Hand-over after the visit to the car maker's trim group.

They need the driver's sun visor for one left-hand-drive model, 150,000 a year, with a covered vanity mirror. It shades the windscreen or the side window and must match the knitted headliner in look and touch.

Room: the headliner recess is 420 x 170 mm and 26 mm deep. The visor should shade at least 340 mm along the windscreen. Mass: 550 g at most.

Fixed by the car:
- Mounting: a roof-sheet edge to reach behind, and one M5 countersunk screw (ISO 10642) 30 mm from it. The swing axis lies between them, 14.5 mm from the edge. The mounting may cover 35 x 52 mm, and its outer edge needs a radius of at least 3.2 mm.
- The roof latch grips a turning cylinder, 8.5 mm in diameter and 23 mm long, centred 287.5 mm from the swing axis. It lets go at about 50 N.
- Headliner and windscreen stop the folding, 150 degrees apart. The side window needs 90 degrees of swing.
- A 12 V, 5 W roof lamp must light when the mirror is open. Its two-way plug lies above the headliner.

Use: it stays at any angle and folds with 1 to 2.5 N m. Stowed but unlatched, it stays up over 3 g bumps; swung out, it stays put in 1 g cornering. The mirror shows at least 110 x 50 mm. One finger opens it with 2 to 6 N, and nothing may swing out towards the driver's face.

Abuse: 30 N on the free end when unlatched, and a 200 N downward pull at the mounting. A parked car reaches 85 °C.

Price: 9 euros ex works. We are an interior-trim moulder. Our presses take mouldings up to 450 x 250 mm, and the assembly line has no glue booth.

**Design reasoning**

**What the loads ask for**

The blade can be about 380 x 150 mm. At 465 g, with its middle some 58 mm below the hinge line, its weight turns it with at most 0.465 x 9.81 x 0.058 = 0.26 N m. A 3 g bump makes that 0.8 N m, which the stowed position must resist. In 1 g cornering the moment about the swing axis is at most 0.465 x 9.81 x 0.157 = 0.7 N m.

The hardest case is 30 N on the free end, 347 mm from the swing axis: 10.4 N m in the pivot arm, or 11.1 N m with the blade's own weight.

**A hollow blade in two halves**

A foam core on a wire frame is light, but it gives no accurate track for a mirror cover. A hollow moulded blade does. One moulding that folds along its top edge would lie open at about 380 x 300 mm, too large for the presses, so there are two shells. They are PP with 2 mm walls, since cloth hides them and the price matters. Blade thickness is 20 mm over the cloth, 22.8 mm over the mirror's bezel.

Seventeen pairs of snap hooks close the shells, overlapping by 1.3 mm. Nine 4 mm dowels enter first and stop the halves sliding on each other as the blade twists. Far from the pivot the hooks face across the blade, so that unequal shrinkage along it only slides them.

**Cloth without glue**

Bare grained plastic would be cheaper but wouldn't match the headliner. Each shell therefore gets its own 1 mm knitted cloth. Without a glue booth, the edge has to be held mechanically: it tucks 4.5 mm into the seam, over 1.4 mm spikes that reach into both plies. The rims stand 1.5 mm apart and squeeze the 2 mm of cloth by a quarter. Around the mirror, the bezel clamps the cut edge.

**Uncovering the mirror**

A hinged flap would swing some 60 mm towards the face, so the cover slides. Its stroke is 132 mm. A mirror in the middle of the blade would leave only (381 - 145) / 2 = 118 mm beside its opening, so the mirror sits towards the pivot and the door runs the other way.

A PC-ABS frame holds the 149 x 64 x 2 mm glass on foam tape and guides the 2 mm door above it. A spring strip presses on the door's edge with about 5 N. Friction there and at the opposite wall gives 2 x 5 x 0.3 = 3 N. Notches in the door's edge make it click at both ends.

For the last 50 mm of opening, the door pushes one silver-plated bronze leaf against a second, identical one. The lamp current is 5 / 12 = 0.42 A.

**Holding any angle**

Plastic clamped round a rod would creep at 85 °C. A single steel leaf keeps its force but loads the rod's bearings with all of it. A U-shaped leaf grips the rod from both sides, and its forces cancel.

The U is 1 x 76 mm spring steel. On the 10 mm round each leg presses with about 600 N. At a friction of 0.2 that holds 2 x 600 x 0.2 x 5 mm = 1.2 N m. The stress in the bend is 600 x 19.5 / 12.7 = 920 MPa before the curvature's share, so the strip is hardened to 47 HRC after forming.

Two flats on the rod, 8 mm across, would pull the blade home. But it then wouldn't stay put within about 15 degrees of the headliner and 5 of the windscreen, and leaving the flats would take about 2 x 454 N x 2.8 mm = 2.5 to 2.6 N m, where 2.5 is allowed. So the rod is round under the spring, which holds 1.2 N m at every angle. A 4 mm long taper leads the spring from the rod's 8 mm end on to the 10 mm round.

The spring sits in a glass-filled PBT housing that turns on the rod. Its ribbed wing reaches 96 mm into the blade, which spreads the torque and spares the top seam.

**The pivot arm and the roof**

A solid 10 mm rod of glass-filled nylon would see 11,100 / 98 = 113 MPa, too much in a hot car, and a solid steel one has no room for the lamp wires. The arm is a bent 6 x 1 mm steel tube under glass-filled nylon. Its section modulus is 17 mm³, so the bend sees 11,100 / 17 = 650 MPa, or about 810 MPa on its inner side with the curvature's share. The tube is 42CrMo4, hardened to a yield of about 850 MPa.

The short leg is a taper in the bracket's socket. A coil spring draws it home with 75 N and takes up wear: 75 x 4.5 x 0.2 / 0.062 = 1.1 N m. An E-clip holds the spring through a shim. The clip sits in a groove of the steel, so the pull doesn't depend on the thin nylon tip.

The bracket is glass-filled PBT, with a ribbed claw behind the roof sheet and a countersunk hole for the screw. At the other end, an acetal roller turns on a 3 mm stainless axle held between the shells.

**Making it at 150,000 a year**

Moulds pay at this volume, but slides cost money and upkeep. Each shell hook has a window over its barb, so the shells need no slide. Frame and door also open straight. The bracket needs one slide under its claw, the bezel two for its barbs, and the housing three for its eyes and spring pocket. The rod is moulded over the tube, with pins sealing the tube's ends.

Leaves and strip springs are blanked and formed. The coil spring is wound from wire, the axle cut from stainless wire, and the tube bent and grooved before it is hardened. Cloths are stretched over a form and trimmed; foam parts are die-cut.

Bought parts are the mirror with its safety film, wires, plug, shim and E-clip.

**Order of assembly**

1. Put the U spring in its housing and press both on to the rod, whose nose and taper open the legs. The taper takes up to 2 x 600 x 0.47 = 564 N, so this needs a small press.
2. Stretch the cloths over the shells.
3. Fit mirror, contacts, door and door spring into the frame.
4. Lay rod, frame, axle and roller in the back shell. Thread the wires through the rod and test the switch.
5. Press on the front shell, then snap in the bezel.
6. Add bracket, coil spring, shim and E-clip.
7. Knot the wires, then fit plug and foam.

**Check against the brief**

- Room: met, about 381 x 150 x 22.8 mm in 420 x 170 x 26 mm. Shade length: met, 381 mm at its longest against 340 mm.
- Mass: met, 465 g against 550 g.
- Look and touch: knitted cloth covers both faces; the match to the headliner is to be judged on a sample.
- Mounting: met in size and edge radius, 30.5 x 46 mm with a 3.2 mm cabin edge all round the plate. That is the least radius allowed, so its tolerance must run upwards only. Screw and swing axis lie 30 and 14.5 mm from the sheet's edge, as fixed by the car. A locating lug on the rim would have sharp edges of its own, so there is none. That leaves claw and screw alone to keep the bracket from turning under the pivot's 1.1 N m; this is to be tested. The socket's mouth beside the rod has only a 1 mm radius, but it is no outer edge and a 165 mm head form can't touch it: resting on the plate's edge and the rod's elbow, 21 mm apart, the ball dips 21² / (8 x 82.5) = 0.7 mm between them, and the mouth lies nearly 4 mm deep.
- Latch: met in size and position. The 50 N release is to be tested; the seam may open slightly, and if it does, the hooks at the axle's seats must be made stiffer.
- Staying at any angle: met by calculation, 1.2 N m all the way against 0.26 N m from the blade's weight.
- Folding range: met, 206 degrees free against 150. Swing: met; only the car's trim stops it, at about 100 degrees against the 90 needed.
- Folding torque: met by calculation in the hinge itself, 1.2 N m at every angle. At the hand, the blade's weight leaves as little as 1.2 - 0.26 = 0.94 N m on the way down, just under the 1 N m asked for, and makes it up to 1.46 N m on the way up. This miss stays open: the hinge needs 1 + 0.26 = 1.26 N m, so the leaf spring must press with more than 630 N a leg, unless the car maker agrees to count the hinge's torque alone. The blade doesn't pull itself home, and the nylon's creep under a constant 600 N a leg is to be tested at 85 °C.
- 3 g bumps: met by calculation, 1.2 against 0.8 N m, or 1.06 N m if the 3 g come on top of the standing weight. 1 g cornering: 1.1 against 0.7 N m. Both, like the folding torque, rest on the assumed friction and are to be tested.
- Mirror: met, 128 x 60 mm uncovered against 110 x 50 mm, and nothing swings out.
- Door force: about 3 N, and 5 N out of a click; to be tested.
- Lamp: contact force is about 0.5 N; to be tested. The wires lie against bare steel in the tube's bend, which needs a wear test.
- 30 N on the free end: not yet shown. The tube's bend sees about 810 of 850 MPa, too close for a wall that thins and flattens in bending, so the steel must be tempered to a yield of at least 900 MPa. The bracket under the same moment has still to be worked out. The hook beside the rod's entry is estimated to let go from about 35 N, so this is to be tested.
- 200 N pull: the tube wall under the groove sees 200 / 7.1 = 28 MPa. Nylon, bracket and claw are to be tested.
- 85 °C: to be tested.
- Price: not costed; the 9 euros stay open until parts, labour and moulds are added up. PP shells, snap joints and one contact shape used twice serve it.

The hook windows' steep shut-offs will cost tool upkeep; any flash there lies under the cloth.

design.py (build123d, millimetres) builds the pieces and their assembly, and ends with product, the parts list, where each made piece names the folder of its shop programs. Its other words: bodies: what moves as one, the first standing still; joins: how the copies of a body hold; joints: a tree, each at 0 in the pose drawn; after: joints that move first; holds_by: the pair that keeps a setting, or hand, or load; flexible: thin and springy; stops: copies that meet at the end of a range; followers: pushed along until they touch; springs: their two ends; cables: drawn only; order: each copy with the way it comes from, and how far; show: about six seconds of the product at work; stands: false if it is held, hung or bolted down; mounted: what a wall, door or bench holds; bends: pressed aside as the other moves; part_of: the larger machine; limbs: a latch, tab or flap that bends as part of its piece; yearly: how many are made in a year; spec: the ratings, loads, sizes and flows of such a product.

FILE: design.py
"""Car sun visor, driver's side, stowed: cloth-covered blade, sliding mirror door, pivot rod with friction spring, roof bracket."""
import math
from functools import cache

from build123d import *


DRAFT = 0.75
SLOPE = math.tan(math.radians(DRAFT))
PLAY = 0.15  # a side, between moulded pieces

# Blade. z = 0 is its seam. Each corner of the outline: x, y, radius, width of the rounded edge.
OUTLINE = [(2, 1, 41, 20), (190, -1, 6000, 20), (374, 0.5, 40, 20), (383, 148.5, 26, 14), (336, 149, 9, 11), (335, 127, 6, 9), (305.5, 126, 6.5, 9),
           (300.5, 150.5, 10, 11), (110, 141.5, 20, 11), (103, 140.5, 20, 11), (45, 139, 14, 11),
           (44, 114, 8, 11), (-0.5, 114, 24, 14)]
HALF = 10  # half the blade's thickness
CLOTH, WALL = 1, 2
CEILING = HALF - CLOTH - WALL
TUCK = 4.5  # the cloth's edge goes so far into the seam
RIM_Z = 0.75 * CLOTH  # the shells' rims squeeze the two plies by a quarter
TOOTH_PITCH, TOOTH_D, TOOTH_TIP, TOOTH_H = 10, 1.1, 0.3, 1.4
HORN_TOOTH = (5.3, 2.5)  # from the horn's nose, and beside the axle
RIB, RIB_FOOT = 1.4, 1.3  # thickness; height over the seam
RIBS_X, TOP_RIB_X, RIB_L = [55, 155, 200, 255, 305, 340], 255, 104  # up to the frame's upper edge, and on from there
# Snap hooks: x, y, the way it faces. Far from the pivot they all face across the blade, so that unequal shrinkage only slides them
HOOKS = [*[(x, 15, 180) for x in (70, 115, 175, 228, 280, 322)], (26, 42, 180), (26, 88, 0), (356, 42, 180), (358, 88, 0), (222, 136, 0),
         (55, 111.5, 90), (151, 110, 180), (151, 121, 0), (160, 134.5, 0),  # at both ends of the detent housing
         (281, 139, 0), (355, 138.5, 0)]  # in line with the axle, at its seats
HOOK_W, HOOK_T, BARB, NOSE, HOOK_WINDOW = 12, 1.8, 1.4, 2.4, 2.6
# Dowels: x, y, length of its slot. Those along the long seams keep the shells from sliding on each other as the blade twists
DOWELS = [(28, 65, 0), (355, 65, 2), (165, 113, 0), *[(x, 19, 0) for x in (210, 265, 295)], (204, 133, 0), (238, 133, 0), (285, 128, 0)]
DOWEL_D, DOWEL_LAP = 4, 3.5  # they enter before the hooks meet
GATE_AT, GATE_W = (194.5, 1), 6  # the back shell's gate lies 0.6 deep in a pocket between two teeth, so that its vestige doesn't lift the cloth
PINCH_X, PINCH_Y, PINCH_L, PINCH_GAP = [248, 243], 120, 10, 1.2  # ribs that grip the wires against a pull

# Hinge line, with u along it from the pivot
PIVOT, HINGE_RISE, ARM_LEAN = (33.5, 125), 3, 15
FOLD = [-1, 205]  # the blade meets the bracket at either end
HINGE = Pos(*PIVOT) * Rot(0, 0, HINGE_RISE)
ARM = HINGE * Rot(ARM_LEAN, 0, 0)
ROLLER_U, ROLLER_D, ROLLER_L, ROLLER_EDGE = 287.5, 8.5, 23, 1.3  # the roof latch grips it
HORN_R, HORN_NOSE, HORN_GAP, HORN_BLEND, HORNS = 3.7, 1.5, 0.3, 5, [(180, 10.5, 8), (0, 7.5, 6)]  # each horn: its way, length and radius at the root
AXLE_D, AXLE_L, AXLE_U, AXLE_SEAT = 3, 56, ROLLER_U - 2.5, 2.5

# Rod: long leg along x, short leg along z
ROD_D, ROD_L, ELBOW_R = 10, 114, 10
TUBE_D, TUBE_WALL = 6, 1
LIP_L, LIP_FLARE = 3, 0.3  # the nylon runs past both ends of the tube and keeps the wires off its edges
PADS_U, PAD_L, PAD_W = [17, 66], 2, 4  # windows left by the pads that hold the tube in the mould
COLLAR_U, COLLAR_D, COLLAR_L, COLLAR_RIB_L = 24, 13, 3, 15  # between a rib of the shells and the detent housing
JOURNAL_D, LEAD_IN_D, LEAD_L = 8, 6.4, 4  # the rod's far end, as wide as the leaf spring's bend; its nose, and a taper up to the round, open the spring
SOCKET_Z, TIP_Z, TIP_D = 35, 44, 8
TAPER_Z, TAPER_END = 12, 28  # the cone runs on past the socket at both ends, so that it can bed in
COIL_WIRE, COIL_D, COIL_TURNS, COIL_FREE, COIL_L = 1.4, 11.2, 3, 15.5, 10
COIL_Z, WELL_D = 26.5, 11.6  # it stands in a well of the socket
SHIM_OUTER, SHIM_T, SHIM_Z = 14, 1, COIL_Z + COIL_L  # DIN 988, 8 x 14 x 1; under a pull it lands on the socket before the spring is solid
GROOVE_D, GROOVE_W, CLIP_D, CLIP_T, CLIP_GAP, CLIP_Z = 5, 0.75, 11, 0.7, 4.11, SHIM_Z + SHIM_T  # DIN 6799 E-clip and its groove, which is in the steel tube
GROOVE_Z, KEY_Z = CLIP_Z + CLIP_T - GROOVE_W, 39.5  # the clip bears on its groove's upper flank; a second groove keys the nylon cap
BARE_LAND, BRIDGE_W = 0.3, 3  # the nylon ends short of the clip's groove on both sides; its cap is filled through a bridge in the clip's mouth

ENTRY_D = ROD_D + 4 * PLAY  # the rod passes cloth and shells without bearing on them
# Notches in the cloth's edge for rod and axle: place, diameter, depth. The punch leans to pass the other horn
NOTCHES = [(HINGE, ENTRY_D, COLLAR_U)]
NOTCHES += [(HINGE * Pos(ROLLER_U) * Rot(0, 0, turn) * Pos(ROLLER_L / 2 - 1) * Rot(0, -4, 0), AXLE_D + 3 * PLAY, length + TUCK) for turn, length, _ in HORNS]

# Detent, a plain friction grip: x along the rod, -y towards the blade's lower edge
LEAF_T, LEAF_W, LEAF_ARM, LEAF_TIP = 1, 76, 15, 4  # a U of strip, hardened after forming; its legs reach from the bend to the rod, and past it
LEAF_PRELOAD = 1.5  # each leg: 600 N on the round; 1.2 N m to fold, at every angle
HOUSING_L, HOUSING_BACK, EYE_PLAY = 83, 2, 0.1  # two eyes for the rod, and between them a pocket for the spring's bend
POCKET_R, POCKET_LIP = JOURNAL_D / 2 + LEAF_T + PLAY, 1
HOUSING_H, HOUSING_Y = CEILING - PLAY, -LEAF_ARM - POCKET_R - HOUSING_BACK
WING_L, WING_T, WING_RIBS, WING_RIB_Z = 96, 1.7, 6, -1.9  # it takes the torque to the mirror's lower edge, so that the top seam isn't prised
WING_PEGS = [(-32.5, -32), (32.5, -32)]
DETENT_U = COLLAR_U + COLLAR_L / 2 + PLAY + HOUSING_L / 2

# Bracket, about the rod's short leg
PLATE_W, PLATE_L, PLATE_R, PLATE_Y, PLATE_Z, PLATE_T = 30.5, 46, 9.5, 2, 16, 4.5
PLATE_EDGE_R = 3.2  # least radius where a head can strike
PLATE_RIM, DISH = 2.5, 1.5
ROOF_Z = PLATE_Z + PLATE_T
SCREW_Y, SCREW_HOLE, BOSS_D, BOSS_H = 15.5, 5.5, 10.5, 3.5  # M5 clearance
SINK_D = 11.2  # an ISO 10642 M5 head lies flush on the cabin side
SINK_Z = PLATE_Z + (SINK_D - SCREW_HOLE) / 2
SOCKET_D, MOUTH_D, MOUTH_Z, MOUTH_R = 14, 13, 13, 1
RELIEF_Y, RELIEF_L, RELIEF_H = 6, 29, 0.5
GUSSETS_Y, GUSSET_L, GUSSET_H, GUSSET_T = [-8.5, -11.5], 5, 3, 1
CLAW_W, CLAW_RIB, CLAW_FLOOR, CLAW_ROOT = 14, 1.6, 2, -14.5
CLAW_SIDE = [(18, 17), (17.9, 22), (8.5, 22), (8.2, 33), (-6, 33), (-9, 38), (-22, 38), (-28.8, 31), (-29, 17)]  # y, z
THROAT = [(CLAW_ROOT, ROOF_Z), (CLAW_ROOT, 29.5), (-21, 29.5), (-27, 24), (-31, 24), (-31, ROOF_Z)]  # y, z; takes the roof sheet
THROAT_MIDDLE, THROAT_R, CLAW_R = Vector(-20, 25), 3.5, 7

# Mirror unit, about the middle of the bezel
MIRROR_AT = Pos(127, 64.5)
BEZEL_L, BEZEL_W, BEZEL_R, BEZEL_RIM, BEZEL_H, BEZEL_LIP, BEZEL_LAND = 163, 78.5, 13, 9, 2.8, 1.8, 0.7
BEZEL_LAP, BEZEL_Z = 3.4, HALF - 0.3  # its foot laps and squeezes the cloth
BEZEL_HOOKS_X, BEZEL_HOOK_Y, BEZEL_HOOK_W, BEZEL_HOOK_T, BEZEL_BARB, BEZEL_SLOT = [-46, 0, 46], 35.1, 8, 1, 0.55, 1.85
DOOR_L, DOOR_W, DOOR_T, DOOR_X, STROKE = 160, 67, 2, -76, 132  # DOOR_X: its end when shut
GRIP_X, GRIP_L, GRIP_R, GRIP_RIBS = -67.5, 51, 3.3, [-42, -14, 14, 42]
GLASS_L, GLASS_W, GLASS_T, GLASS_ROOM = 149, 64, 2, 0.4  # its pocket centres it, and the bezel laps it all round
TAPE_W, TAPE_T, TAPE_Y = 5, 0.5, 29  # foam tape, which gives as the frame grows in the sun
FRAME_T, FRAME_W, SEAT_W, STRUT_W, GUIDE_T, GUIDE_H = 1.8, 79, 6, 22, 1.5, 2.9
SEAT_Z, LEDGE_Z = FRAME_T - RIB_FOOT, 3.3
DOOR_Z = LEDGE_Z + 0.05
LIP_Z = LEDGE_Z + DOOR_T + 3 * PLAY
TRACK_END = DOOR_X + DOOR_L + STROKE
TRACK_Y = 0.2  # the door lies against the lower guide wall
RAILS_Y, RAIL_L = [-28, 0, 28], STROKE + 4  # the shut door's end already lies under them
PEGS, PEG_D, PEG_BORE, PEG_SLOT = [(82, 0), (TRACK_END - 10, 0)], 7, 4.2, 1.5  # the second stands in a slot
SPRING_X, SPRING_T, SPRING_W, SPRING_R, SPRING_ARCH, SPRING_FOOT = 79, 0.5, 3, 2, 42, 3
SPRING_PRELOAD = 0.8  # in a notch; on the door's edge it presses with 5 N: 3 N to slide, 5 N to click out
SPRING_Y, SPRING_RISE, SPRING_NOSE = FRAME_W / 2 - GUIDE_T - SPRING_T / 2, 4.85, (2.6, 1.5)
CLICK_L, CLICK_DEPTH = 3.2, 0.75  # V notches in the door's edge, which the spring's nose drops into when shut and when open

# Lamp switch: two like contact leaves face each other in a bay beside the track, each clipped over a rib
CONTACT_T, CONTACT_W, CONTACT_R, CONTACT_Z, CONTACT_GRIP = 0.3, 5, 0.6, 1.5, 0.3  # free, its fold is CONTACT_GRIP closer at the mouth
CONTACT_ROOT, CONTACT_RIB, CONTACT_NOSE, CONTACT_DROP, CONTACT_TAIL, CONTACT_L = 8, 1.5, 32, 5, 38, 43  # lengths from its fold
CONTACT_PUSH, CONTACT_GAP = 2.2, 1.2  # the door pushes the first leaf so far; its tail meets the second after 0.8, and the rest is wipe, at 0.5 N
CONTACT_SPAN, BAY_X, BAY_W = CONTACT_NOSE + (CONTACT_TAIL + CONTACT_L) / 2, 170, 48
BAY_L = CONTACT_SPAN + CONTACT_T + 2 * PLAY
CONTACTS = [Pos(BAY_X - CONTACT_SPAN / 2, DOOR_W / 2 - CONTACT_PUSH + CONTACT_DROP, CONTACT_Z + CONTACT_W / 2)]
CONTACTS += [CONTACTS[0] * Pos(CONTACT_SPAN, CONTACT_T / 2 + CONTACT_GAP + CONTACT_DROP) * Rot(0, 180, 0)]

# Lead: plug, wires and foam
PLUG_AT = Pos(71, 160.5, 45) * Rot(0, 0, 36)
PLUG_L, PLUG_W, PLUG_H, WIRE_D = 23, 7, 6, 1.4
KNOT = [(43, 118, 45), (51, 123, 43), (47, 126, 42), (41, 123, 42), (40, 118.5, 48), (45, 117.5, 49), (52, 123.5, 47), (62.5, 143, 46)]
FOAM_T, FOAM_FOLD, FOAM_LAP = 3, -5, 3.5
FOAM_PLAN = [(1, -12), (17, -12), (17, 0), (13, 4), (15, 11), (10.5, 22.5), (3, 19.5), (1, 0)]


def plan(depth, climb=0.0):
    """The outline at a depth under the cloth's face; climb goes from 0 at the seam to 1 where the edge meets the flat."""
    points, radii = [], []
    for k, (x, y, radius, width) in enumerate(OUTLINE):
        here, inset = Vector(x, y), depth + (width - depth) * climb
        a = (here - Vector(OUTLINE[k - 1][:2])).normalized()
        b = (Vector(OUTLINE[(k + 1) % len(OUTLINE)][:2]) - here).normalized()
        points.append(here + Vector(0, 0, 1).cross(a + b) * inset / (1 + a.dot(b)))
        radii.append(max(radius - math.copysign(inset, a.cross(b).Z), 1.5))
    with BuildSketch() as outline:
        with BuildLine():
            FilletPolyline(points, radius=radii, close=True)
        make_face()
    return outline.sketch


@cache
def pad(depth, floor, horns=False):
    """Half of the blade, at a depth under the cloth's face, from z = floor up. Its edge is a quarter ellipse."""
    high, last = HALF - depth, math.radians(85)
    first = math.asin(floor / high * math.sin(last))
    turns = [first + (last - first) * k / 5 for k in range(6)]
    with BuildPart() as body:
        loft([Pos(0, 0, high * math.sin(t) / math.sin(last)) * plan(depth, 1 - math.cos(t)) for t in turns])
        if horns:
            add([horn(depth, floor, *sizes) for sizes in HORNS])
            fillet(body.edges(Select.NEW), HORN_BLEND + depth)
    return body.part


def horn(depth, floor, turn, length, root):
    """A trumpet of the blade that reaches out to the roller."""
    with BuildPart() as trumpet:
        with BuildSketch(HINGE * Pos(ROLLER_U) * Rot(0, 0, turn) * Pos(ROLLER_L / 2 + HORN_GAP)):
            with BuildLine():
                nose = CenterArc((HORN_NOSE, HORN_R - HORN_NOSE), HORN_NOSE - depth, 90, 90)
                flare = TangentArc(nose @ 0, (length, root - 1.2 * depth), tangent=(1, 0))
                Polyline(flare @ 1, (length, 0), (depth, 0), nose @ 1)
            make_face()
        revolve(axis=Axis(HINGE.position, HINGE.x_axis.direction))
        split(bisect_by=Plane.XY.offset(floor))
    return trumpet.part


def post(length, width, root, tip, x=0, y=0):
    """A rib or block that narrows by the draft from z = root to z = tip."""
    with BuildPart() as block:
        with BuildSketch(Plane.XY.offset(root)):
            with Locations((x, y)):
                Rectangle(length, width)
        extrude(amount=tip - root, taper=DRAFT)
    return block.part


def bar(d, u0, u1):
    """A round bar on the x axis."""
    return Solid.make_cylinder(d / 2, u1 - u0, Plane.YZ.offset(u0))


def strip(points, radius, thickness, width):
    """Bent strip: its middle line in XY, its inner bend radius, and its width about z = 0."""
    with BuildPart() as bent:
        with BuildSketch():
            with BuildLine():
                FilletPolyline(points, radius=radius + thickness / 2)
            trace(line_width=thickness)
        extrude(amount=width / 2, both=True)
    return bent.part


def hook_blade(width=HOOK_W):
    """The room over a hook's barb, which the mould forms through a window."""
    return post(width + 4 * PLAY, HOOK_WINDOW, HALF, 0, y=HOOK_WINDOW / 2 - HALF * SLOPE)


def hook(root, width, thickness, barb):
    """A snap hook that hangs from z = root; its barb points to +y and bears at z = 0."""
    thick = thickness + barb + 2 * root * SLOPE
    with BuildPart() as arm:
        add(post(width, thick, root, -NOSE, y=(barb - thickness) / 2))
        split(bisect_by=Plane((0, barb, -0.3), z_dir=(0, -2, 1)))  # lead-in
        add(hook_blade(width), mode=Mode.SUBTRACT)
    return arm.part


def hook_places(side):
    """The hooks of the two shells face each other in pairs."""
    return [Pos(x, y) * Rot(0, 0, turn + 90 - 90 * side) * Pos(0, -BARB / 2 - 0.05) for x, y, turn in HOOKS]


def seats():
    """Room for rod and axle where they pass the seam."""
    return [HINGE * bar(ENTRY_D, 0, COLLAR_U), HINGE * bar(AXLE_D + PLAY, AXLE_U - AXLE_L / 2, AXLE_U + AXLE_L / 2)]


def window(lap=BEZEL_LAP):
    """The opening under the bezel."""
    with BuildSketch() as opening:
        with Locations(MIRROR_AT):
            RectangleRounded(BEZEL_L - 2 * lap, BEZEL_W - 2 * lap, BEZEL_R - lap)
    return opening.sketch


def shell_half(side, rib_end):
    """What both shells have, outside up: skin, ribs from the lower edge to rib_end, seats, hooks and the teeth that hold the cloth."""
    top, gap = HALF - CLOTH, RIB / 2 + PLAY
    with BuildPart() as ribs:
        add([post(RIB, rib_end, top, RIB_FOOT, x, rib_end / 2) for x in RIBS_X])
        add(post(RIB, RIB_L, top, RIB_FOOT, TOP_RIB_X, 1.5 * RIB_L + 2 * side))
        add([post(RIB, PINCH_L, top, PINCH_GAP / 2, x, PINCH_Y) for x in PINCH_X])
        with Locations(HINGE):
            add(post(RIB, COLLAR_RIB_L, top, RIB_FOOT, COLLAR_U - COLLAR_L / 2 - gap))
            add([post(RIB, 2.5 * AXLE_D, top, PLAY, AXLE_U + way * (AXLE_L / 2 + out)) for way in (1, -1) for out in (-AXLE_SEAT, gap)])  # seats and stops of the axle
        add(pad(CLOTH + WALL / 2, 0), mode=Mode.INTERSECT)
    rim = plan(CLOTH + WALL / 2).wire()
    count = round(rim.length / TOOTH_PITCH)
    teeth = [rim @ ((k + 0.5 + side / 4) / count) for k in range(count)]  # staggered against the other shell's
    teeth = [p for p in teeth if abs(Plane(HINGE).to_local_coords(p).Y) > ROD_D * 0.7]
    teeth += [(HINGE * Pos(ROLLER_U + way * (ROLLER_L / 2 + HORN_GAP + HORN_TOOTH[0]), side * HORN_TOOTH[1])).position for way in (1, -1)]
    with BuildPart() as shell:
        add(pad(CLOTH, RIM_Z, True))
        add(pad(CLOTH + WALL, 0), mode=Mode.SUBTRACT)
        add(ribs.part)
        with Locations([p + (0, 0, RIM_Z) for p in teeth]):
            Cone(TOOTH_TIP / 2, TOOTH_D / 2, TOOTH_H, align=(Align.CENTER, Align.CENTER, Align.MAX))
        add(seats(), mode=Mode.SUBTRACT)
        with Locations(hook_places(side)):
            add(hook(CEILING + 0.6, HOOK_W, HOOK_T, BARB))
            add(hook_blade(), mode=Mode.SUBTRACT)
    return shell.part


def make_front_shell():
    edge = window(BEZEL_LAP / 2).wire()
    count = round(edge.length / TOOTH_PITCH)
    with BuildPart() as shell:
        add(shell_half(1, MIRROR_AT.position.Y - FRAME_W / 2 - 1.5))
        with Locations(MIRROR_AT):
            add([post(RAIL_L, RIB, CEILING, LIP_Z, TRACK_END - RAIL_L / 2, rail) for rail in RAILS_Y])  # rails over the door
        with BuildSketch(Plane.XY.offset(CEILING)):
            with Locations([(x, y) for x, y, _ in DOWELS]):
                Circle(DOWEL_D / 2)
        extrude(amount=-CEILING - DOWEL_LAP, taper=DRAFT)
        chamfer(shell.edges().group_by(Axis.Z)[0], DOWEL_D / 5)
        extrude(window(), HALF, mode=Mode.SUBTRACT)
        with Locations([edge @ (k / count) + (0, 0, HALF - CLOTH) for k in range(count)]):  # spikes under the bezel, for the cloth's cut edge
            Cone(TOOTH_D / 2, TOOTH_TIP / 2, BEZEL_Z - HALF + CLOTH, align=(Align.CENTER, Align.CENTER, Align.MIN))
    return shell.part


def boss(bore, height, slot=0):
    """A hollow peg that hangs from a shell's ceiling; bore is its width at the mouth, and a slot draws it out along x."""
    with BuildPart() as peg:
        for size, taper, mode in ((PEG_D, -DRAFT, Mode.ADD), (bore, DRAFT, Mode.SUBTRACT)):
            with BuildSketch(Plane.XY.offset(CEILING - height)):
                RectangleRounded(size + slot, size, size / 2 - 0.3) if slot else Circle(size / 2)
            extrude(amount=height, taper=taper, mode=mode)
    return peg.part


def make_back_shell():
    with BuildPart() as shell:
        add(shell_half(-1, RIB_L - 2))
        with Locations([MIRROR_AT * Pos(x, y) for x, y in PEGS]):
            add(boss(PEG_BORE, CEILING + SEAT_Z))
        with Locations([HINGE * Pos(DETENT_U + x, y) for x, y in WING_PEGS]):
            add(boss(PEG_BORE, 2 * WING_T))
        add([Pos(x, y) * boss(DOWEL_D + PLAY, CEILING + DOWEL_LAP, slot) for x, y, slot in DOWELS])
        with Locations(GATE_AT):
            add(post(GATE_W + 2, 2 * WALL, HALF / 2, 0, y=-WALL), mode=Mode.SUBTRACT)  # the gate's pocket
        mirror(about=Plane.XY, mode=Mode.REPLACE)
    return shell.part


@cache
def cloth_half():
    with BuildPart() as cloth:
        add(pad(0, 0, True))
        add(pad(CLOTH, CLOTH, True), mode=Mode.SUBTRACT)
        extrude(plan(TUCK), 2 * CLOTH, both=True, mode=Mode.SUBTRACT)
        add([place * bar(d, 0, depth) for place, d, depth in NOTCHES], mode=Mode.SUBTRACT)
    return cloth.part


def make_front_cloth():
    with BuildPart() as cloth:
        add(cloth_half())
        extrude(window(), 2 * HALF, mode=Mode.SUBTRACT)
    return cloth.part


def make_back_cloth():
    return cloth_half().mirror(Plane.XY)


def tray(grow):
    """The frame's pocket for the mirror, with an open-ended bay for the contacts; its walls lie grow further out."""
    x0 = -GLASS_L / 2 - GLASS_ROOM - grow
    with BuildSketch() as pocket:
        with Locations((x0, 0)):
            RectangleRounded(TRACK_END - 2 + grow - x0, GLASS_W + 2 * (GLASS_ROOM + grow), 1 + grow, align=(Align.MIN, Align.CENTER))
        with Locations((BAY_X, 0)):
            Rectangle(BAY_L + 2 * grow, BAY_W - grow, align=(Align.CENTER, Align.MIN))
    return pocket.sketch

def make_frame():
    track, middle, guide = DOOR_L + STROKE, (DOOR_X + TRACK_END) / 2, DOOR_W + 3 * PLAY
    strut = GLASS_L / 2 - SEAT_W
    with BuildSketch() as slots:
        with Locations([(x, way * (BEZEL_HOOK_Y + 0.05 - BEZEL_SLOT / 2)) for x in BEZEL_HOOKS_X for way in (1, -1)]):
            Rectangle(BEZEL_HOOK_W + 1, BEZEL_SLOT)
    with BuildPart() as frame:
        with BuildSketch(Plane.XY.offset(LEDGE_Z)):
            with Locations((middle, 0)):
                RectangleRounded(track + 4 * GUIDE_T, FRAME_W, 3)
        extrude(amount=-FRAME_T)  # flange
        extrude(Pos(0, 0, -RIB_FOOT) * tray(GUIDE_T), LEDGE_Z + RIB_FOOT)
        extrude(slots.sketch, LEDGE_Z, both=True, mode=Mode.SUBTRACT)
        with BuildSketch(Plane.XY.offset(LEDGE_Z)):
            with Locations((middle, TRACK_Y)):
                Rectangle(track + 2 * GUIDE_T, guide + 2 * GUIDE_T)
                Rectangle(track, guide, mode=Mode.SUBTRACT)
            with Locations([(x, 0) for x in BEZEL_HOOKS_X]):
                Rectangle(BEZEL_HOOK_W + 1, FRAME_W, mode=Mode.SUBTRACT)
            with Locations((SPRING_X, TRACK_Y + guide / 2)):
                Rectangle(SPRING_ARCH + 2 * SPRING_FOOT + 1 + 2 * GUIDE_T, FRAME_W / 2 - GUIDE_T / 2 - TRACK_Y - guide / 2, align=(Align.CENTER, Align.MIN))
                Rectangle(SPRING_ARCH + 2 * SPRING_FOOT + 1, FRAME_W - guide, mode=Mode.SUBTRACT)  # the door spring's pocket
        extrude(amount=GUIDE_H)  # guide walls and end stops
        add([post(track - 4, GUIDE_T, LEDGE_Z, CEILING, middle, way * (FRAME_W - GUIDE_T) / 2) for way in (1, -1)])  # these bear on the front shell
        extrude(Pos(0, 0, SEAT_Z) * tray(0), HALF, taper=-DRAFT, mode=Mode.SUBTRACT)
        with BuildSketch():
            RectangleRounded(2 * strut, GLASS_W - 2 * SEAT_W, 4)
            with Locations((strut + STRUT_W, 0)):
                RectangleRounded(PEGS[1][0] - 7.5 - strut - STRUT_W, GLASS_W - 2 * SEAT_W, 4, align=(Align.MIN, Align.CENTER))
            with Locations(PEGS[0]):
                Circle(PEG_D / 2 + PLAY)
            with Locations(PEGS[1]):
                SlotCenterToCenter(PEG_SLOT, PEG_D + 2 * PLAY)
        extrude(amount=FRAME_T, both=True, mode=Mode.SUBTRACT)
        add(post(GUIDE_T, GLASS_W + 2, SEAT_Z, LEDGE_Z - 0.2, GLASS_L / 2 + GLASS_ROOM + GUIDE_T / 2))  # end of the mirror's pocket
        for place in CONTACTS:
            x, y, _ = (place * Pos((CONTACT_ROOT + CONTACT_R + CONTACT_T) / 2, (CONTACT_RIB + CONTACT_T) / 2)).position
            add(post(CONTACT_ROOT - CONTACT_R - CONTACT_T, CONTACT_RIB + PLAY, SEAT_Z, CONTACT_Z + CONTACT_W, x, y))  # the leaf's fold grips this
            add(post(CONTACT_ROOT / 2, 2 * CONTACT_RIB, SEAT_Z, CONTACT_Z, x, y))  # and stands on this, clear of the floor
    return frame.part


def grip(radius):
    """The grip's half-round bar, on the door's face."""
    with BuildPart() as half:
        with BuildSketch(Plane.XY.offset(DOOR_T)):
            SlotCenterToCenter(GRIP_L - 2 * GRIP_R, 2 * radius, rotation=90)
            split(bisect_by=Plane.YZ)
        revolve(axis=Axis((0, 0, DOOR_T), (0, -1, 0)), revolution_arc=180)
        with BuildSketch(Plane.XY.offset(DOOR_T)):
            SlotCenterToCenter(GRIP_L - 2 * GRIP_R, 2 * radius, rotation=90)
        extrude(amount=-DOOR_T)
    return Pos(GRIP_X) * half.part


def make_door():
    with BuildPart() as door:
        with BuildSketch():
            with Locations((DOOR_X + DOOR_L / 2, 0)):
                RectangleRounded(DOOR_L, DOOR_W, 2)
            with Locations([(SPRING_X - travel, DOOR_W / 2) for travel in (0, STROKE)]):
                Polygon((-CLICK_L / 2, 0), (0, -CLICK_DEPTH), (CLICK_L / 2, 0), align=None, mode=Mode.SUBTRACT)
        extrude(amount=DOOR_T)
        add(grip(GRIP_R))
        with BuildSketch(Plane.XZ):
            with Locations([Pos(GRIP_X, DOOR_T) * Rot(0, 0, angle) * Pos(0, GRIP_R - 0.85) for angle in GRIP_RIBS]):
                Circle(1)  # ribs
        extrude(amount=GRIP_L / 2 - GRIP_R - 0.5, both=True)
        add(grip(GRIP_R - DOOR_T), mode=Mode.SUBTRACT)  # cored from behind
    return door.part


def make_bezel():
    out, inside, crown = BEZEL_W / 2, BEZEL_W / 2 - BEZEL_RIM, HALF + BEZEL_H
    with BuildSketch() as outline:
        RectangleRounded(BEZEL_L, BEZEL_W, BEZEL_R)
    with BuildPart() as bezel:
        with BuildSketch(Plane.YZ):
            with BuildLine():
                Polyline((inside + 0.6, HALF - 1.2), (inside, LIP_Z), (inside + BEZEL_LIP, LIP_Z), (inside + BEZEL_LIP + 0.5, BEZEL_Z - 0.6), (inside + BEZEL_LIP + 1.1, BEZEL_Z), (out, BEZEL_Z), (out, HALF + BEZEL_LAND))
                brow = TangentArc((inside + 0.6, HALF - 1.2), (inside + 5, crown), tangent=(0.6, HALF - 1.2 - LIP_Z))
                TangentArc(brow @ 1, (out, HALF + BEZEL_LAND), tangent=brow % 1)
            make_face()
        sweep(path=outline.wire())
        with Locations([Rot(0, 0, turn) * Pos(x, BEZEL_HOOK_Y, LEDGE_Z - FRAME_T) for x in BEZEL_HOOKS_X for turn in (0, 180)]):
            add(hook(BEZEL_Z - LEDGE_Z + FRAME_T, BEZEL_HOOK_W, BEZEL_HOOK_T, BEZEL_BARB))
    return bezel.part


def make_mirror():
    with BuildPart() as glass:
        Box(GLASS_L, GLASS_W, GLASS_T, align=(Align.CENTER, Align.CENTER, Align.MIN))
    return glass.part


def make_tape():
    with BuildPart() as tape:
        with BuildSketch():
            RectangleRounded(GLASS_L, TAPE_W, 1)
        extrude(amount=TAPE_T)
    return tape.part


def door_spring_line():
    x, (nose, high) = SPRING_ARCH / 2, SPRING_NOSE
    half = [(nose, high - SPRING_RISE), (x, 0), (x + SPRING_FOOT, 0)]
    return [(-x, y) for x, y in half[::-1]] + [(0, -SPRING_RISE)] + half


def make_door_spring():
    return strip(door_spring_line(), SPRING_R, SPRING_T, SPRING_W)


def contact_line():
    """From the tag for the wire, round the fold, over the nose to the tail."""
    y = CONTACT_RIB + CONTACT_T
    return [(CONTACT_ROOT, y), (0, y), (0, 0), (CONTACT_NOSE - CONTACT_ROOT, 0), (CONTACT_NOSE, -CONTACT_DROP), (CONTACT_TAIL, 0), (CONTACT_L, 0)]


def make_contact():
    return strip(contact_line(), CONTACT_R, CONTACT_T, CONTACT_W)


def spring_room():
    """The pocket for the leaf spring's bend, and the gap between the housing's eyes. It widens towards +y, where its slide leaves."""
    y, x = -LEAF_ARM - POCKET_R, LEAF_W / 2 + PLAY
    with BuildPart() as room:
        with BuildSketch(Plane.YZ):
            with Locations((-LEAF_ARM, 0)):
                Circle(POCKET_R)
                Rectangle(POCKET_LIP, 2 * POCKET_R, align=(Align.MIN, Align.CENTER))
            with Locations((POCKET_LIP - LEAF_ARM, 0)):
                Rectangle(LEAF_W, 4 * HALF, align=(Align.MIN, Align.CENTER))
        extrude(amount=HOUSING_L, both=True)
        with BuildSketch():
            Polygon((-x, y - 1), (x, y - 1), (x + LEAF_W * SLOPE, y + LEAF_W), (-x - LEAF_W * SLOPE, y + LEAF_W), align=None)
        extrude(amount=2 * HALF, both=True, mode=Mode.INTERSECT)
    return room.part


def eyes():
    return [bar(ROD_D + 2 * EYE_PLAY, -HOUSING_L / 2, 0), bar(JOURNAL_D + 2 * EYE_PLAY, 0, HOUSING_L / 2)]


def make_housing():
    floor, span = WING_T - HOUSING_H, WING_L + HOUSING_Y
    with BuildPart() as housing:
        with BuildSketch(Plane.YZ) as side:
            Polygon((0, HOUSING_H), (HOUSING_Y + 2 * HOUSING_H * SLOPE, HOUSING_H), (HOUSING_Y, floor), (-WING_L, floor), (-WING_L, -HOUSING_H), (0, -HOUSING_H), align=None)
            fillet(side.vertices().group_by(Axis.Y)[-1].sort_by(Axis.X)[0], POCKET_R)
            Circle(CEILING)
        extrude(amount=HOUSING_L / 2, both=True)
        with GridLocations((HOUSING_L - WING_T) / (WING_RIBS - 1), 0, WING_RIBS, 1):
            add(post(WING_T, span + 1, floor, WING_RIB_Z, y=-WING_L + (span + 1) / 2))
        add(post(HOUSING_L, WING_T, floor, -RIB_FOOT, y=WING_T / 2 - WING_L))  # bears on the track frame
        with Locations(WING_PEGS):
            Cylinder(PEG_D / 2 + PLAY, 2 * CEILING, mode=Mode.SUBTRACT)
        add([spring_room(), *eyes()], mode=Mode.SUBTRACT)
    return housing.part


def make_leaf():
    """A U as it sits on the rod: its legs lean out and touch the round."""
    lean, leg = math.degrees(math.asin((ROD_D - JOURNAL_D) / 2 / LEAF_ARM)), LEAF_ARM + LEAF_TIP
    with BuildPart() as leaf:
        with BuildSketch(Plane.YZ):
            with BuildLine():
                bend = CenterArc((-LEAF_ARM, 0), (JOURNAL_D + LEAF_T) / 2, 90 + lean, 180 - 2 * lean)
                Line(bend @ 0, (bend @ 0) - (bend % 0) * leg)
                Line(bend @ 1, (bend @ 1) + (bend % 1) * leg)
            trace(line_width=LEAF_T)
        extrude(amount=LEAF_W / 2, both=True)
    return leaf.part


def elbow(d, u, z):
    """A round bar on the rod's middle line, from u on the long leg to z on the short one."""
    with BuildPart() as bent:
        with BuildLine(Plane.XZ) as path:
            FilletPolyline((u, 0), (0, 0), (0, z), radius=ELBOW_R)
        with BuildSketch(Plane.YZ.offset(u)):
            Circle(d / 2)
        sweep(path=path.line)
    return bent.part


def tube_outside():
    """The grooved tube without its bore."""
    with BuildPart() as outside:
        add(elbow(TUBE_D, ROD_L - LIP_L, TIP_Z - LIP_L))
        with BuildSketch(Plane.XZ):
            with Locations([(GROOVE_D / 2, z) for z in (GROOVE_Z, KEY_Z)]):
                Rectangle(TUBE_WALL, GROOVE_W, align=Align.MIN)
        revolve(axis=Axis.Z, mode=Mode.SUBTRACT)
    return outside.part


def make_tube():
    with BuildPart() as tube:
        add(tube_outside())
        add(elbow(TUBE_D - 2 * TUBE_WALL, ROD_L - LIP_L, TIP_Z - LIP_L), mode=Mode.SUBTRACT)
    return tube.part


def rod_ends():
    """Where the tube ends, with z pointing out of it."""
    return [Pos(ROD_L - LIP_L) * Rot(0, 90, 0), Pos(0, 0, TIP_Z - LIP_L)]


def make_rod():
    bore, journal = TUBE_D / 2 - TUBE_WALL, DETENT_U + LEAF_W / 2 + PLAY
    with BuildPart() as rod:
        add(elbow(ROD_D, journal - LEAD_L, TAPER_Z))
        with BuildSketch(Plane.XZ):
            Polygon((0, TAPER_Z), (ROD_D / 2, TAPER_Z), (TIP_D / 2, TAPER_END), (TIP_D / 2, TIP_Z - LIP_L), (TIP_D / 2 - 0.5, TIP_Z), (0, TIP_Z), align=None)
        revolve(axis=Axis.Z)
        with BuildSketch(Plane.XY.offset(GROOVE_Z - BARE_LAND)):
            Circle(TIP_D)
            Rectangle(TIP_D, BRIDGE_W, align=(Align.MIN, Align.CENTER), mode=Mode.SUBTRACT)
        extrude(amount=GROOVE_W + 2 * BARE_LAND, mode=Mode.SUBTRACT)  # bares the tube for the E-clip
        with BuildSketch():
            Polygon((journal - LEAD_L, 0), (ROD_L, 0), (ROD_L, LEAD_IN_D / 2), (ROD_L - LIP_L, JOURNAL_D / 2), (journal, JOURNAL_D / 2), (journal - LEAD_L, ROD_D / 2), align=None)
        revolve(axis=Axis.X)
        add(bar(COLLAR_D, COLLAR_U - COLLAR_L / 2, COLLAR_U + COLLAR_L / 2))
        with Locations([(u, 0) for u in PADS_U]):
            Box(PAD_L, 2 * ROD_D, PAD_W, mode=Mode.SUBTRACT)
        add(tube_outside(), mode=Mode.SUBTRACT)
        with Locations(rod_ends()):
            Cone(bore, bore + LIP_FLARE, LIP_L, align=(Align.CENTER, Align.CENTER, Align.MIN), mode=Mode.SUBTRACT)
    return rod.part


def throat():
    """The room under the bracket's claw. It widens towards +x, where its slide leaves."""
    with BuildPart() as room:
        for x, size in ((-CLAW_W / 2 - 1, 1), (PLATE_W * 1.3, 1.1)):
            with BuildSketch(Plane.YZ.offset(x)) as section:
                Polygon([THROAT_MIDDLE + (Vector(p) - THROAT_MIDDLE) * size for p in THROAT[::-1]], align=None)
                fillet(section.vertices().group_by(Axis.Y)[-1], THROAT_R)
        loft()
    return room.part


def socket_bore(play):
    with BuildPart() as bore:
        with Locations((0, 0, TAPER_Z)):
            Cone(ROD_D / 2 + play, TIP_D / 2 + play, TAPER_END - TAPER_Z, align=(Align.CENTER, Align.CENTER, Align.MIN))
    return bore.part


def make_bracket():
    floor, pitch = ROOF_Z - DISH, (CLAW_W - CLAW_RIB) / 3
    cheek = 1.5 * pitch
    with BuildPart() as ribs:  # two cheeks, and two ribs between them
        add([post(CLAW_RIB + 0.3, 70, floor, TIP_Z, way * cheek) for way in (1, -1)])
        add([post(CLAW_RIB + 0.1, 30, floor, TIP_Z, way * 0.5 * pitch, -20) for way in (1, -1)])
        with BuildSketch(Plane.YZ) as web:
            Polygon((CLAW_ROOT + CLAW_FLOOR + 0.3, floor), *[(y + dy, z + CLAW_FLOOR) for (y, z), dy in zip(THROAT[1:5], (CLAW_FLOOR, -1, -1, 0))], (THROAT[4][0], floor), align=None)
            fillet(web.vertices().group_by(Axis.Y)[-1], THROAT_R + CLAW_FLOOR / 2)
        extrude(amount=cheek, both=True)
        with BuildSketch(Plane.YZ) as side:
            Polygon(CLAW_SIDE, align=None)
            fillet(side.vertices().group_by(Axis.Y)[-1], CLAW_R)
        extrude(amount=CLAW_W, both=True, mode=Mode.INTERSECT)
        with Locations((0, CLAW_ROOT, ROOF_Z)):
            Box(PLATE_W, PLATE_L, PLATE_T, align=(Align.CENTER, Align.MAX, Align.MAX), mode=Mode.SUBTRACT)
    with BuildPart() as bracket:
        with BuildSketch(Plane.XY.offset(PLATE_Z)):
            with Locations((0, PLATE_Y)):
                RectangleRounded(PLATE_W, PLATE_L, PLATE_R)
        extrude(amount=PLATE_T)
        fillet(bracket.edges().group_by(Axis.Z)[0], PLATE_EDGE_R)
        with BuildSketch(Plane.XY.offset(ROOF_Z)):
            with Locations((0, PLATE_Y)):
                RectangleRounded(PLATE_W - 2 * PLATE_RIM, PLATE_L - 2 * PLATE_RIM, PLATE_R - PLATE_RIM)
            split(bisect_by=Plane.XZ.offset(-CLAW_ROOT - 0.5), keep=Keep.BOTTOM)
        extrude(amount=-DISH, mode=Mode.SUBTRACT)
        fillet(bracket.edges().filter_by_position(Axis.Z, floor, floor), DISH * 0.6)
        with Locations([(way * PLATE_W / 2, RELIEF_Y, ROOF_Z) for way in (1, -1)]):
            Box(PLATE_RIM, RELIEF_L, 2 * RELIEF_H, mode=Mode.SUBTRACT)  # reliefs for a trim tool
        add(ribs.part)
        with BuildSketch(Plane.XZ) as socket:
            Polygon((0, MOUTH_Z), (MOUTH_D / 2, MOUTH_Z), (SOCKET_D / 2 + 0.4, PLATE_Z), (SOCKET_D / 2 + 0.4, floor), (SOCKET_D / 2, SOCKET_Z), (0, SOCKET_Z), align=None)
            fillet(socket.vertices().group_by(Axis.Y)[0].sort_by(Axis.X)[-1], MOUTH_R)
        revolve(axis=Axis.Z)
        with BuildSketch(*[Plane.XZ.offset(-y) for y in GUSSETS_Y]):
            Polygon((cheek, floor), (cheek + GUSSET_L, floor), (cheek, floor + GUSSET_H), align=None)
            mirror(about=Plane.YZ)
        extrude(amount=GUSSET_T / 2, both=True)
        with Locations((0, SCREW_Y, floor)):
            Cone(BOSS_D / 2 + 0.1, BOSS_D / 2, BOSS_H, align=(Align.CENTER, Align.CENTER, Align.MIN))
        with BuildSketch(Plane.XZ.offset(-SCREW_Y)):
            Polygon((0, PLATE_Z), (SINK_D / 2, PLATE_Z), (SCREW_HOLE / 2, SINK_Z), (SCREW_HOLE / 2 + 0.1, floor + BOSS_H), (0, floor + BOSS_H), align=None)
        revolve(axis=Axis((0, SCREW_Y, 0), (0, 0, 1)), mode=Mode.SUBTRACT)
        with Locations((0, 0, COIL_Z)):
            Cone(WELL_D / 2, WELL_D / 2 + 0.1, SOCKET_Z - COIL_Z, align=(Align.CENTER, Align.CENTER, Align.MIN), mode=Mode.SUBTRACT)
        add([socket_bore(0), throat()], mode=Mode.SUBTRACT)
    return bracket.part


def make_roller():
    r, bore, z = ROLLER_D / 2, AXLE_D / 2 + 0.1, ROLLER_L / 2
    lean = z * math.tan(math.radians(0.55))
    with BuildPart() as roller:
        with BuildSketch(Plane.XZ) as section:
            Polygon((bore, 0), (bore + lean, -z), (r - lean, -z), (r, 0), (r - lean, z), (bore + lean, z), align=None)
            fillet(section.vertices().group_by(Axis.X)[-2], ROLLER_EDGE)
        revolve(axis=Axis.Z)
    return roller.part


def make_axle():
    with BuildPart() as axle:
        Cylinder(AXLE_D / 2, AXLE_L)
    return axle.part


def make_coil():
    with BuildPart() as coil:
        with BuildSketch():
            Circle(COIL_D / 2)
            Circle(COIL_D / 2 - COIL_WIRE, mode=Mode.SUBTRACT)
        extrude(amount=COIL_L)
    return coil.part


def make_shim():
    with BuildPart() as shim:
        with BuildSketch():
            Circle(SHIM_OUTER / 2)
            Circle(TIP_D / 2 + 0.03, mode=Mode.SUBTRACT)
        extrude(amount=SHIM_T)
    return shim.part


def make_clip():
    with BuildPart() as clip:
        with BuildSketch():
            Circle(CLIP_D / 2)
            Circle(GROOVE_D / 2, mode=Mode.SUBTRACT)
            Rectangle(CLIP_D, CLIP_GAP, align=(Align.MIN, Align.CENTER), mode=Mode.SUBTRACT)
        extrude(amount=CLIP_T)
    return clip.part


def make_plug():
    with BuildPart() as plug:
        Box(PLUG_L, PLUG_W, PLUG_H, align=(Align.MIN, Align.CENTER, Align.CENTER))
        with BuildSketch():
            Polygon((16, PLUG_W / 2), (PLUG_L, PLUG_W / 2), (PLUG_L - 1, PLUG_W / 2 + 2), (17.5, PLUG_W / 2 + 2), align=None)  # latch
        extrude(amount=PLUG_H / 3, both=True)
        with Locations([(PLUG_L, way * PLUG_W / 4) for way in (1, -1)]):
            Box(10, 1.6, 2, mode=Mode.SUBTRACT)  # the two sockets
    return plug.part


def make_foam():
    """A strip that passes under the plug and folds back over it."""
    with BuildPart() as foam:
        with BuildSketch(Plane.YZ):
            with Locations((FOAM_FOLD + 20, 0)):
                SlotCenterToCenter(40, PLUG_H + 2 * FOAM_T)
                SlotCenterToCenter(40, PLUG_H, mode=Mode.SUBTRACT)
            with Locations((FOAM_FOLD + FOAM_LAP, 0)):
                Rectangle(60, 20, align=(Align.MIN, Align.MIN), mode=Mode.SUBTRACT)
        extrude(amount=PLUG_L)
        with BuildSketch():
            Polygon(FOAM_PLAN, align=None)
        extrude(amount=2 * PLUG_H, both=True, mode=Mode.INTERSECT)
    return foam.part


BLADE = Pos(0, 0, HALF)
UNIT, DETENT = BLADE * MIRROR_AT, BLADE * HINGE * Pos(DETENT_U)
ALONG = Rot(0, 90, 0)

if __name__ == "__main__":
    assembly = Compound(children=[
        BLADE * ARM * make_bracket(),  # Bracket-1
        BLADE * ARM * make_rod(),  # Rod-1
        BLADE * ARM * make_tube(),  # Rod tube-1
        BLADE * ARM * Pos(0, 0, COIL_Z) * make_coil(),  # Pivot spring-1
        BLADE * ARM * Pos(0, 0, SHIM_Z) * make_shim(),  # Shim ring-1
        BLADE * ARM * Pos(0, 0, CLIP_Z) * make_clip(),  # E-clip-1
        BLADE * make_front_shell(),  # Front shell-1
        BLADE * make_back_shell(),  # Back shell-1
        BLADE * make_front_cloth(),  # Front cloth-1
        BLADE * make_back_cloth(),  # Back cloth-1
        DETENT * make_housing(),  # Detent housing-1
        DETENT * make_leaf(),  # Leaf spring-1
        BLADE * HINGE * Pos(AXLE_U) * ALONG * make_axle(),  # Axle-1
        BLADE * HINGE * Pos(ROLLER_U) * ALONG * make_roller(),  # Roller-1
        UNIT * make_frame(),  # Track frame-1
        *[UNIT * Pos(0, y, SEAT_Z) * make_tape() for y in (TAPE_Y, -TAPE_Y)],  # Mirror tape
        UNIT * Pos(0, 0, SEAT_Z + TAPE_T) * make_mirror(),  # Mirror-1
        UNIT * Pos(0, 0, DOOR_Z) * make_door(),  # Door-1
        UNIT * Pos(SPRING_X, SPRING_Y, LEDGE_Z + SPRING_W / 2) * make_door_spring(),  # Door spring-1
        UNIT * make_bezel(),  # Bezel-1
        *[UNIT * place * make_contact() for place in CONTACTS],  # Contact leaf
        BLADE * PLUG_AT * make_plug(),  # Plug-1
        BLADE * PLUG_AT * make_foam(),  # Foam wrap-1
    ])


def at(place, *point):
    return list((place * Pos(*point)).position)


def way(place, *direction):
    return list((place * Pos(*direction)).position - place.position)


def wire(side, contact, finish):
    """From a contact's tag, between the ribs that grip it, through the rod, round a knot, to the plug."""
    y = side * (WIRE_D / 2 + 0.05)
    tag = (contact * Pos(CONTACT_ROOT / 2, CONTACT_RIB + 1.5 * CONTACT_T)).position
    route = [("blade", UNIT, tuple(tag), (0, 1, 0)),
             ("blade", UNIT, (tag.X - 3, BAY_W + 2, tag.Z / 2), (-1, 0.3, -0.1)),
             ("blade", BLADE, (TOP_RIB_X + 2, PINCH_Y - y, 0), (-1, 0, 0)),
             ("blade", BLADE, (PINCH_X[-1] - RIB, PINCH_Y - y, 0), (-1, 0, 0)),
             ("blade", BLADE * HINGE, (ROD_L + 14, -y - 3, 0), (-1, 0.15, 0)),
             ("arm", BLADE * ARM, (ROD_L + 2, -y, 0), (-1, 0, 0)),
             ("arm", BLADE * ARM, (ELBOW_R, -y, 0), (-1, 0, 0)),
             ("arm", BLADE * ARM * Pos(ELBOW_R, 0, ELBOW_R) * Rot(0, 45, 0), (0, -y, -ELBOW_R), (-1, 0, 0)),
             ("arm", BLADE * ARM, (0, -y, ELBOW_R), (0, 0, 1)),
             ("arm", BLADE * ARM, (0, -y, TIP_Z + 0.5), (0, 0, 1))]
    through = [[body, at(place, *point), way(place, *heading)] for body, place, point, heading in route]
    through += [["roof", at(BLADE * Pos(-y / 2, y / 2, y), *p), list((Vector(b) - Vector(a)).normalized())] for a, p, b in zip([at(ARM, 0, 0, TIP_Z)] + KNOT, KNOT, KNOT[1:] + [at(PLUG_AT, 0)])]
    return {"d": WIRE_D, "finish": finish, "through": through + [["roof", at(BLADE * PLUG_AT, 0, y, y), way(PLUG_AT, 1, 0, 0)]]}


TRIM, FABRIC = "#7d7d70 plastic", "#7b776e fabric"
UP, RISE = [0, 0, 1], way(ARM, 0, 0, 1)
TAPE_COPIES, CONTACT_COPIES = ["Mirror tape-1", "Mirror tape-2"], ["Contact leaf-1", "Contact leaf-2"]
LEAVES = ["first contact", "second contact"]

product = {
    "name": "Car sun visor with sliding mirror door",
    "yearly": 150000,
    "pieces": {
        "Bracket": {"folder": "bracket", "material": "PBT-GF30", "finish": "#88857e plastic"},
        "Rod": {"folder": "rod", "material": "PA6-GF30", "finish": "#7f7a68 plastic"},
        "Rod tube": {"folder": "rod_tube", "material": "alloy steel 42CrMo4", "finish": "zinc steel"},
        "Pivot spring": {"folder": "pivot_spring", "material": "spring steel", "finish": "blackened steel"},
        "Shim ring": {"bought": "shim ring 8 x 14 x 1, steel, phosphated, DIN 988", "material": "steel strip, cold rolled", "finish": "#6f6d66 steel", "grams": 0.814},
        "E-clip": {"bought": "DIN6799 5", "finish": "blackened steel"},
        "Front shell": {"folder": "front_shell", "material": "PP", "finish": "black plastic"},
        "Back shell": {"folder": "back_shell", "material": "PP", "finish": "black plastic"},
        "Front cloth": {"folder": "front_cloth", "material": "fabric", "finish": FABRIC},  # both cloths are knit on thin foam
        "Back cloth": {"folder": "back_cloth", "material": "fabric", "finish": FABRIC},
        "Detent housing": {"folder": "detent_housing", "material": "PBT-GF30", "finish": "black plastic"},
        "Leaf spring": {"folder": "leaf_spring", "material": "spring steel", "finish": "blackened steel"},
        "Axle": {"folder": "axle", "material": "stainless spring steel 301", "finish": "stainless steel"},
        "Roller": {"folder": "roller", "material": "acetal (POM)", "finish": "#7c775e plastic"},
        "Track frame": {"folder": "track_frame", "material": "PC-ABS", "finish": TRIM},
        "Mirror tape": {"folder": "mirror_tape", "material": "foam", "finish": "#333333 foam"},
        "Mirror": {"bought": f"mirror glass {GLASS_L} x {GLASS_W} x {GLASS_T} with safety film", "material": "glass", "finish": "chrome", "grams": 48},  # silvered from behind
        "Door": {"folder": "door", "material": "PC-ABS", "finish": "#808077 plastic"},
        "Door spring": {"folder": "door_spring", "material": "spring steel", "finish": "blackened steel", "flexible": True},
        "Bezel": {"folder": "bezel", "material": "PC-ABS", "finish": TRIM},
        "Contact leaf": {"folder": "contact_leaf", "material": "phosphor bronze", "finish": "silver-plated", "flexible": True},
        "Plug": {"bought": "two-way unsealed vehicle plug with crimp terminals, 12 V 3 A", "material": "pbt", "finish": "black plastic", "grams": 1.5},
        "Foam wrap": {"folder": "foam_wrap", "material": "foam", "finish": "#333333 foam"},
    },
    "bodies": {
        "roof": ["Bracket-1", "Plug-1", "Foam wrap-1"],
        "arm": ["Rod-1", "Rod tube-1", "Pivot spring-1", "Shim ring-1", "E-clip-1"],
        "blade": ["Front shell-1", "Back shell-1", "Front cloth-1", "Back cloth-1", "Detent housing-1", "Leaf spring-1", "Axle-1",
                  "Track frame-1", *TAPE_COPIES, "Mirror-1", "Door spring-1", "Bezel-1", *CONTACT_COPIES],
        "roller": ["Roller-1"], "door": ["Door-1"],
    },
    "joins": [["Rod-1", "Rod tube-1", "overmould"], ["Front shell-1", "Back shell-1", "snap"], ["Bezel-1", "Track frame-1", "snap"], ["Foam wrap-1", "Plug-1", "glue"],
              *[[contact, "Track frame-1", "clamp"] for contact in CONTACT_COPIES],
              *[[tape, other, "glue"] for tape in TAPE_COPIES for other in ("Mirror-1", "Track frame-1")]],
    "joints": [
        # The visor has no stop of its own for the swing: the car's trim ends it at about 100 degrees
        {"name": "swing", "type": "hinge", "on": "roof", "moves": "arm", "at": at(BLADE * ARM, 0, 0, ROOF_Z), "axis": way(ARM, 0, 0, -1),
         "after": {"fold": 90}, "holds_by": ["Rod-1", "Bracket-1"]},  # taper in socket, kept tight by the pivot spring
        # The fold's range is that out of the car, up to the bracket; headliner and windscreen end it sooner, at about 10 and 160 degrees
        {"name": "fold", "type": "hinge", "on": "arm", "moves": "blade", "at": at(DETENT, 0), "axis": way(HINGE, 1, 0, 0), "range": FOLD,
         "holds_by": ["Leaf spring-1", "Rod-1"]},
        {"name": "roller", "type": "hinge", "on": "blade", "moves": "roller", "at": at(BLADE * HINGE, ROLLER_U), "axis": way(HINGE, 1, 0, 0)},
        {"name": "door", "type": "slide", "on": "blade", "moves": "door", "at": at(UNIT, GRIP_X, 0, DOOR_Z), "axis": [1, 0, 0], "range": [0, STROKE],
         "holds_by": ["Door spring-1", "Door-1"]},
    ],
    "limbs": [{"name": name, "of": copy, "box": [[CONTACT_ROOT + 0.5, -HALF, -HALF], [2 * CONTACT_L, HALF, HALF]],
               "at": at(UNIT * place, CONTACT_ROOT + 0.5), "axis": way(place, 0, 0, 1), "range": [0, 7]} for name, copy, place in zip(LEAVES, CONTACT_COPIES, CONTACTS)],
    "stops": [*[{"joint": "door", "at": end, "between": ["Door-1", "Track frame-1"]} for end in (0, STROKE)],
              *[{"joint": "fold", "at": end, "between": [cloth, "Bracket-1"]} for end, cloth in zip(FOLD, ("Front cloth-1", "Back cloth-1"))]],
    "followers": [{"joint": leaf, "between": [leaf, pusher], "toward": -1} for leaf, pusher in zip(LEAVES, ("Door-1", LEAVES[0]))],
    "springs": [{"copy": "Pivot spring-1", "from": ["roof", at(BLADE * ARM, 0, 0, COIL_Z)], "to": ["arm", at(BLADE * ARM, 0, 0, SHIM_Z)]},
                {"copy": "Leaf spring-1", "from": ["blade", at(DETENT, 0, -LEAF_ARM - JOURNAL_D / 2)], "to": ["arm", at(DETENT, 0)]}],  # from its bend in the housing to the rod that its legs grip
    "bends": [["Door spring-1", "Door-1"]],
    "cables": [wire(1, CONTACTS[0], "#d8d4c0 plastic"), wire(-1, CONTACTS[1], "black plastic")],
    "order": [
        {"put": ["Back shell-1"]},
        {"put": ["Back cloth-1"], "from": [0, 0, -1], "travel": 20},  # each cloth is stretched on, and its edge pressed down over the spikes
        {"group": "pivot", "steps": [
            {"put": ["Rod tube-1"]},
            {"put": ["Rod-1"], "from": way(ARM, 0, 1, 0), "travel": 15},  # it is moulded round the tube
            {"group": "detent", "steps": [{"put": ["Detent housing-1"]}, {"put": ["Leaf spring-1"], "from": way(HINGE, 0, 1, 0), "travel": 35}]},
            {"put": ["@detent"], "from": way(HINGE, 1, 0, 0), "travel": 100}]},
        {"put": ["@pivot"], "from": UP, "travel": 20},
        {"group": "mirror unit", "steps": [
            {"put": ["Track frame-1"]},
            {"put": TAPE_COPIES, "from": UP, "travel": 15},
            {"put": ["Mirror-1"], "from": UP, "travel": 15},
            {"put": CONTACT_COPIES, "from": UP, "travel": 15},  # each comes with its wire welded on
            {"put": ["Door-1"], "from": UP, "travel": 15},
            {"put": ["Door spring-1"], "from": UP, "travel": 15}]},
        {"put": ["@mirror unit"], "from": UP, "travel": 20},
        {"group": "support", "steps": [{"put": ["Axle-1"]}, {"put": ["Roller-1"], "from": way(HINGE, 1, 0, 0), "travel": 45}]},
        {"put": ["@support"], "from": UP, "travel": 15},
        {"group": "front", "steps": [{"put": ["Front shell-1"]}, {"put": ["Front cloth-1"], "from": UP, "travel": 20}]},
        {"put": ["@front"], "path": [[0, 0, 13], [0, -10, 0], [0, 0, 45]]},  # the wires are threaded through the rod, and the switch is tested, before this
        {"put": ["Bezel-1"], "from": UP, "travel": 20},
        {"put": ["Bracket-1"], "from": RISE, "travel": 40},
        *[{"put": [copy], "from": RISE, "travel": 20} for copy in ("Pivot spring-1", "Shim ring-1")],
        {"put": ["E-clip-1"], "from": way(ARM, -1, 0, 0), "travel": 20},
        {"put": ["Plug-1"], "from": UP, "travel": 15},  # it is crimped to the wires
        {"put": ["Foam wrap-1"], "from": way(PLUG_AT, 0, -1, 0), "travel": 30},  # it is folded round the plug
    ],
    "show": [{"move": {"fold": 100}, "seconds": 1.5}, {"move": {"door": STROKE}, "seconds": 1}, {"move": {"door": 0}, "seconds": 0.8},
             {"move": {"swing": 90}, "seconds": 1.2}, {"move": {"swing": 0}, "seconds": 0.8}, {"move": {"fold": 0}, "seconds": 1}],
    "stands": False, "mounted": ["Bracket-1"], "part_of": "car",
    "spec": {"volts": 12, "watts": 5, "grams": 465, "size": [380, None, None]},  # the 5 W lamp and its fuse are the car's; the visor only switches them
}
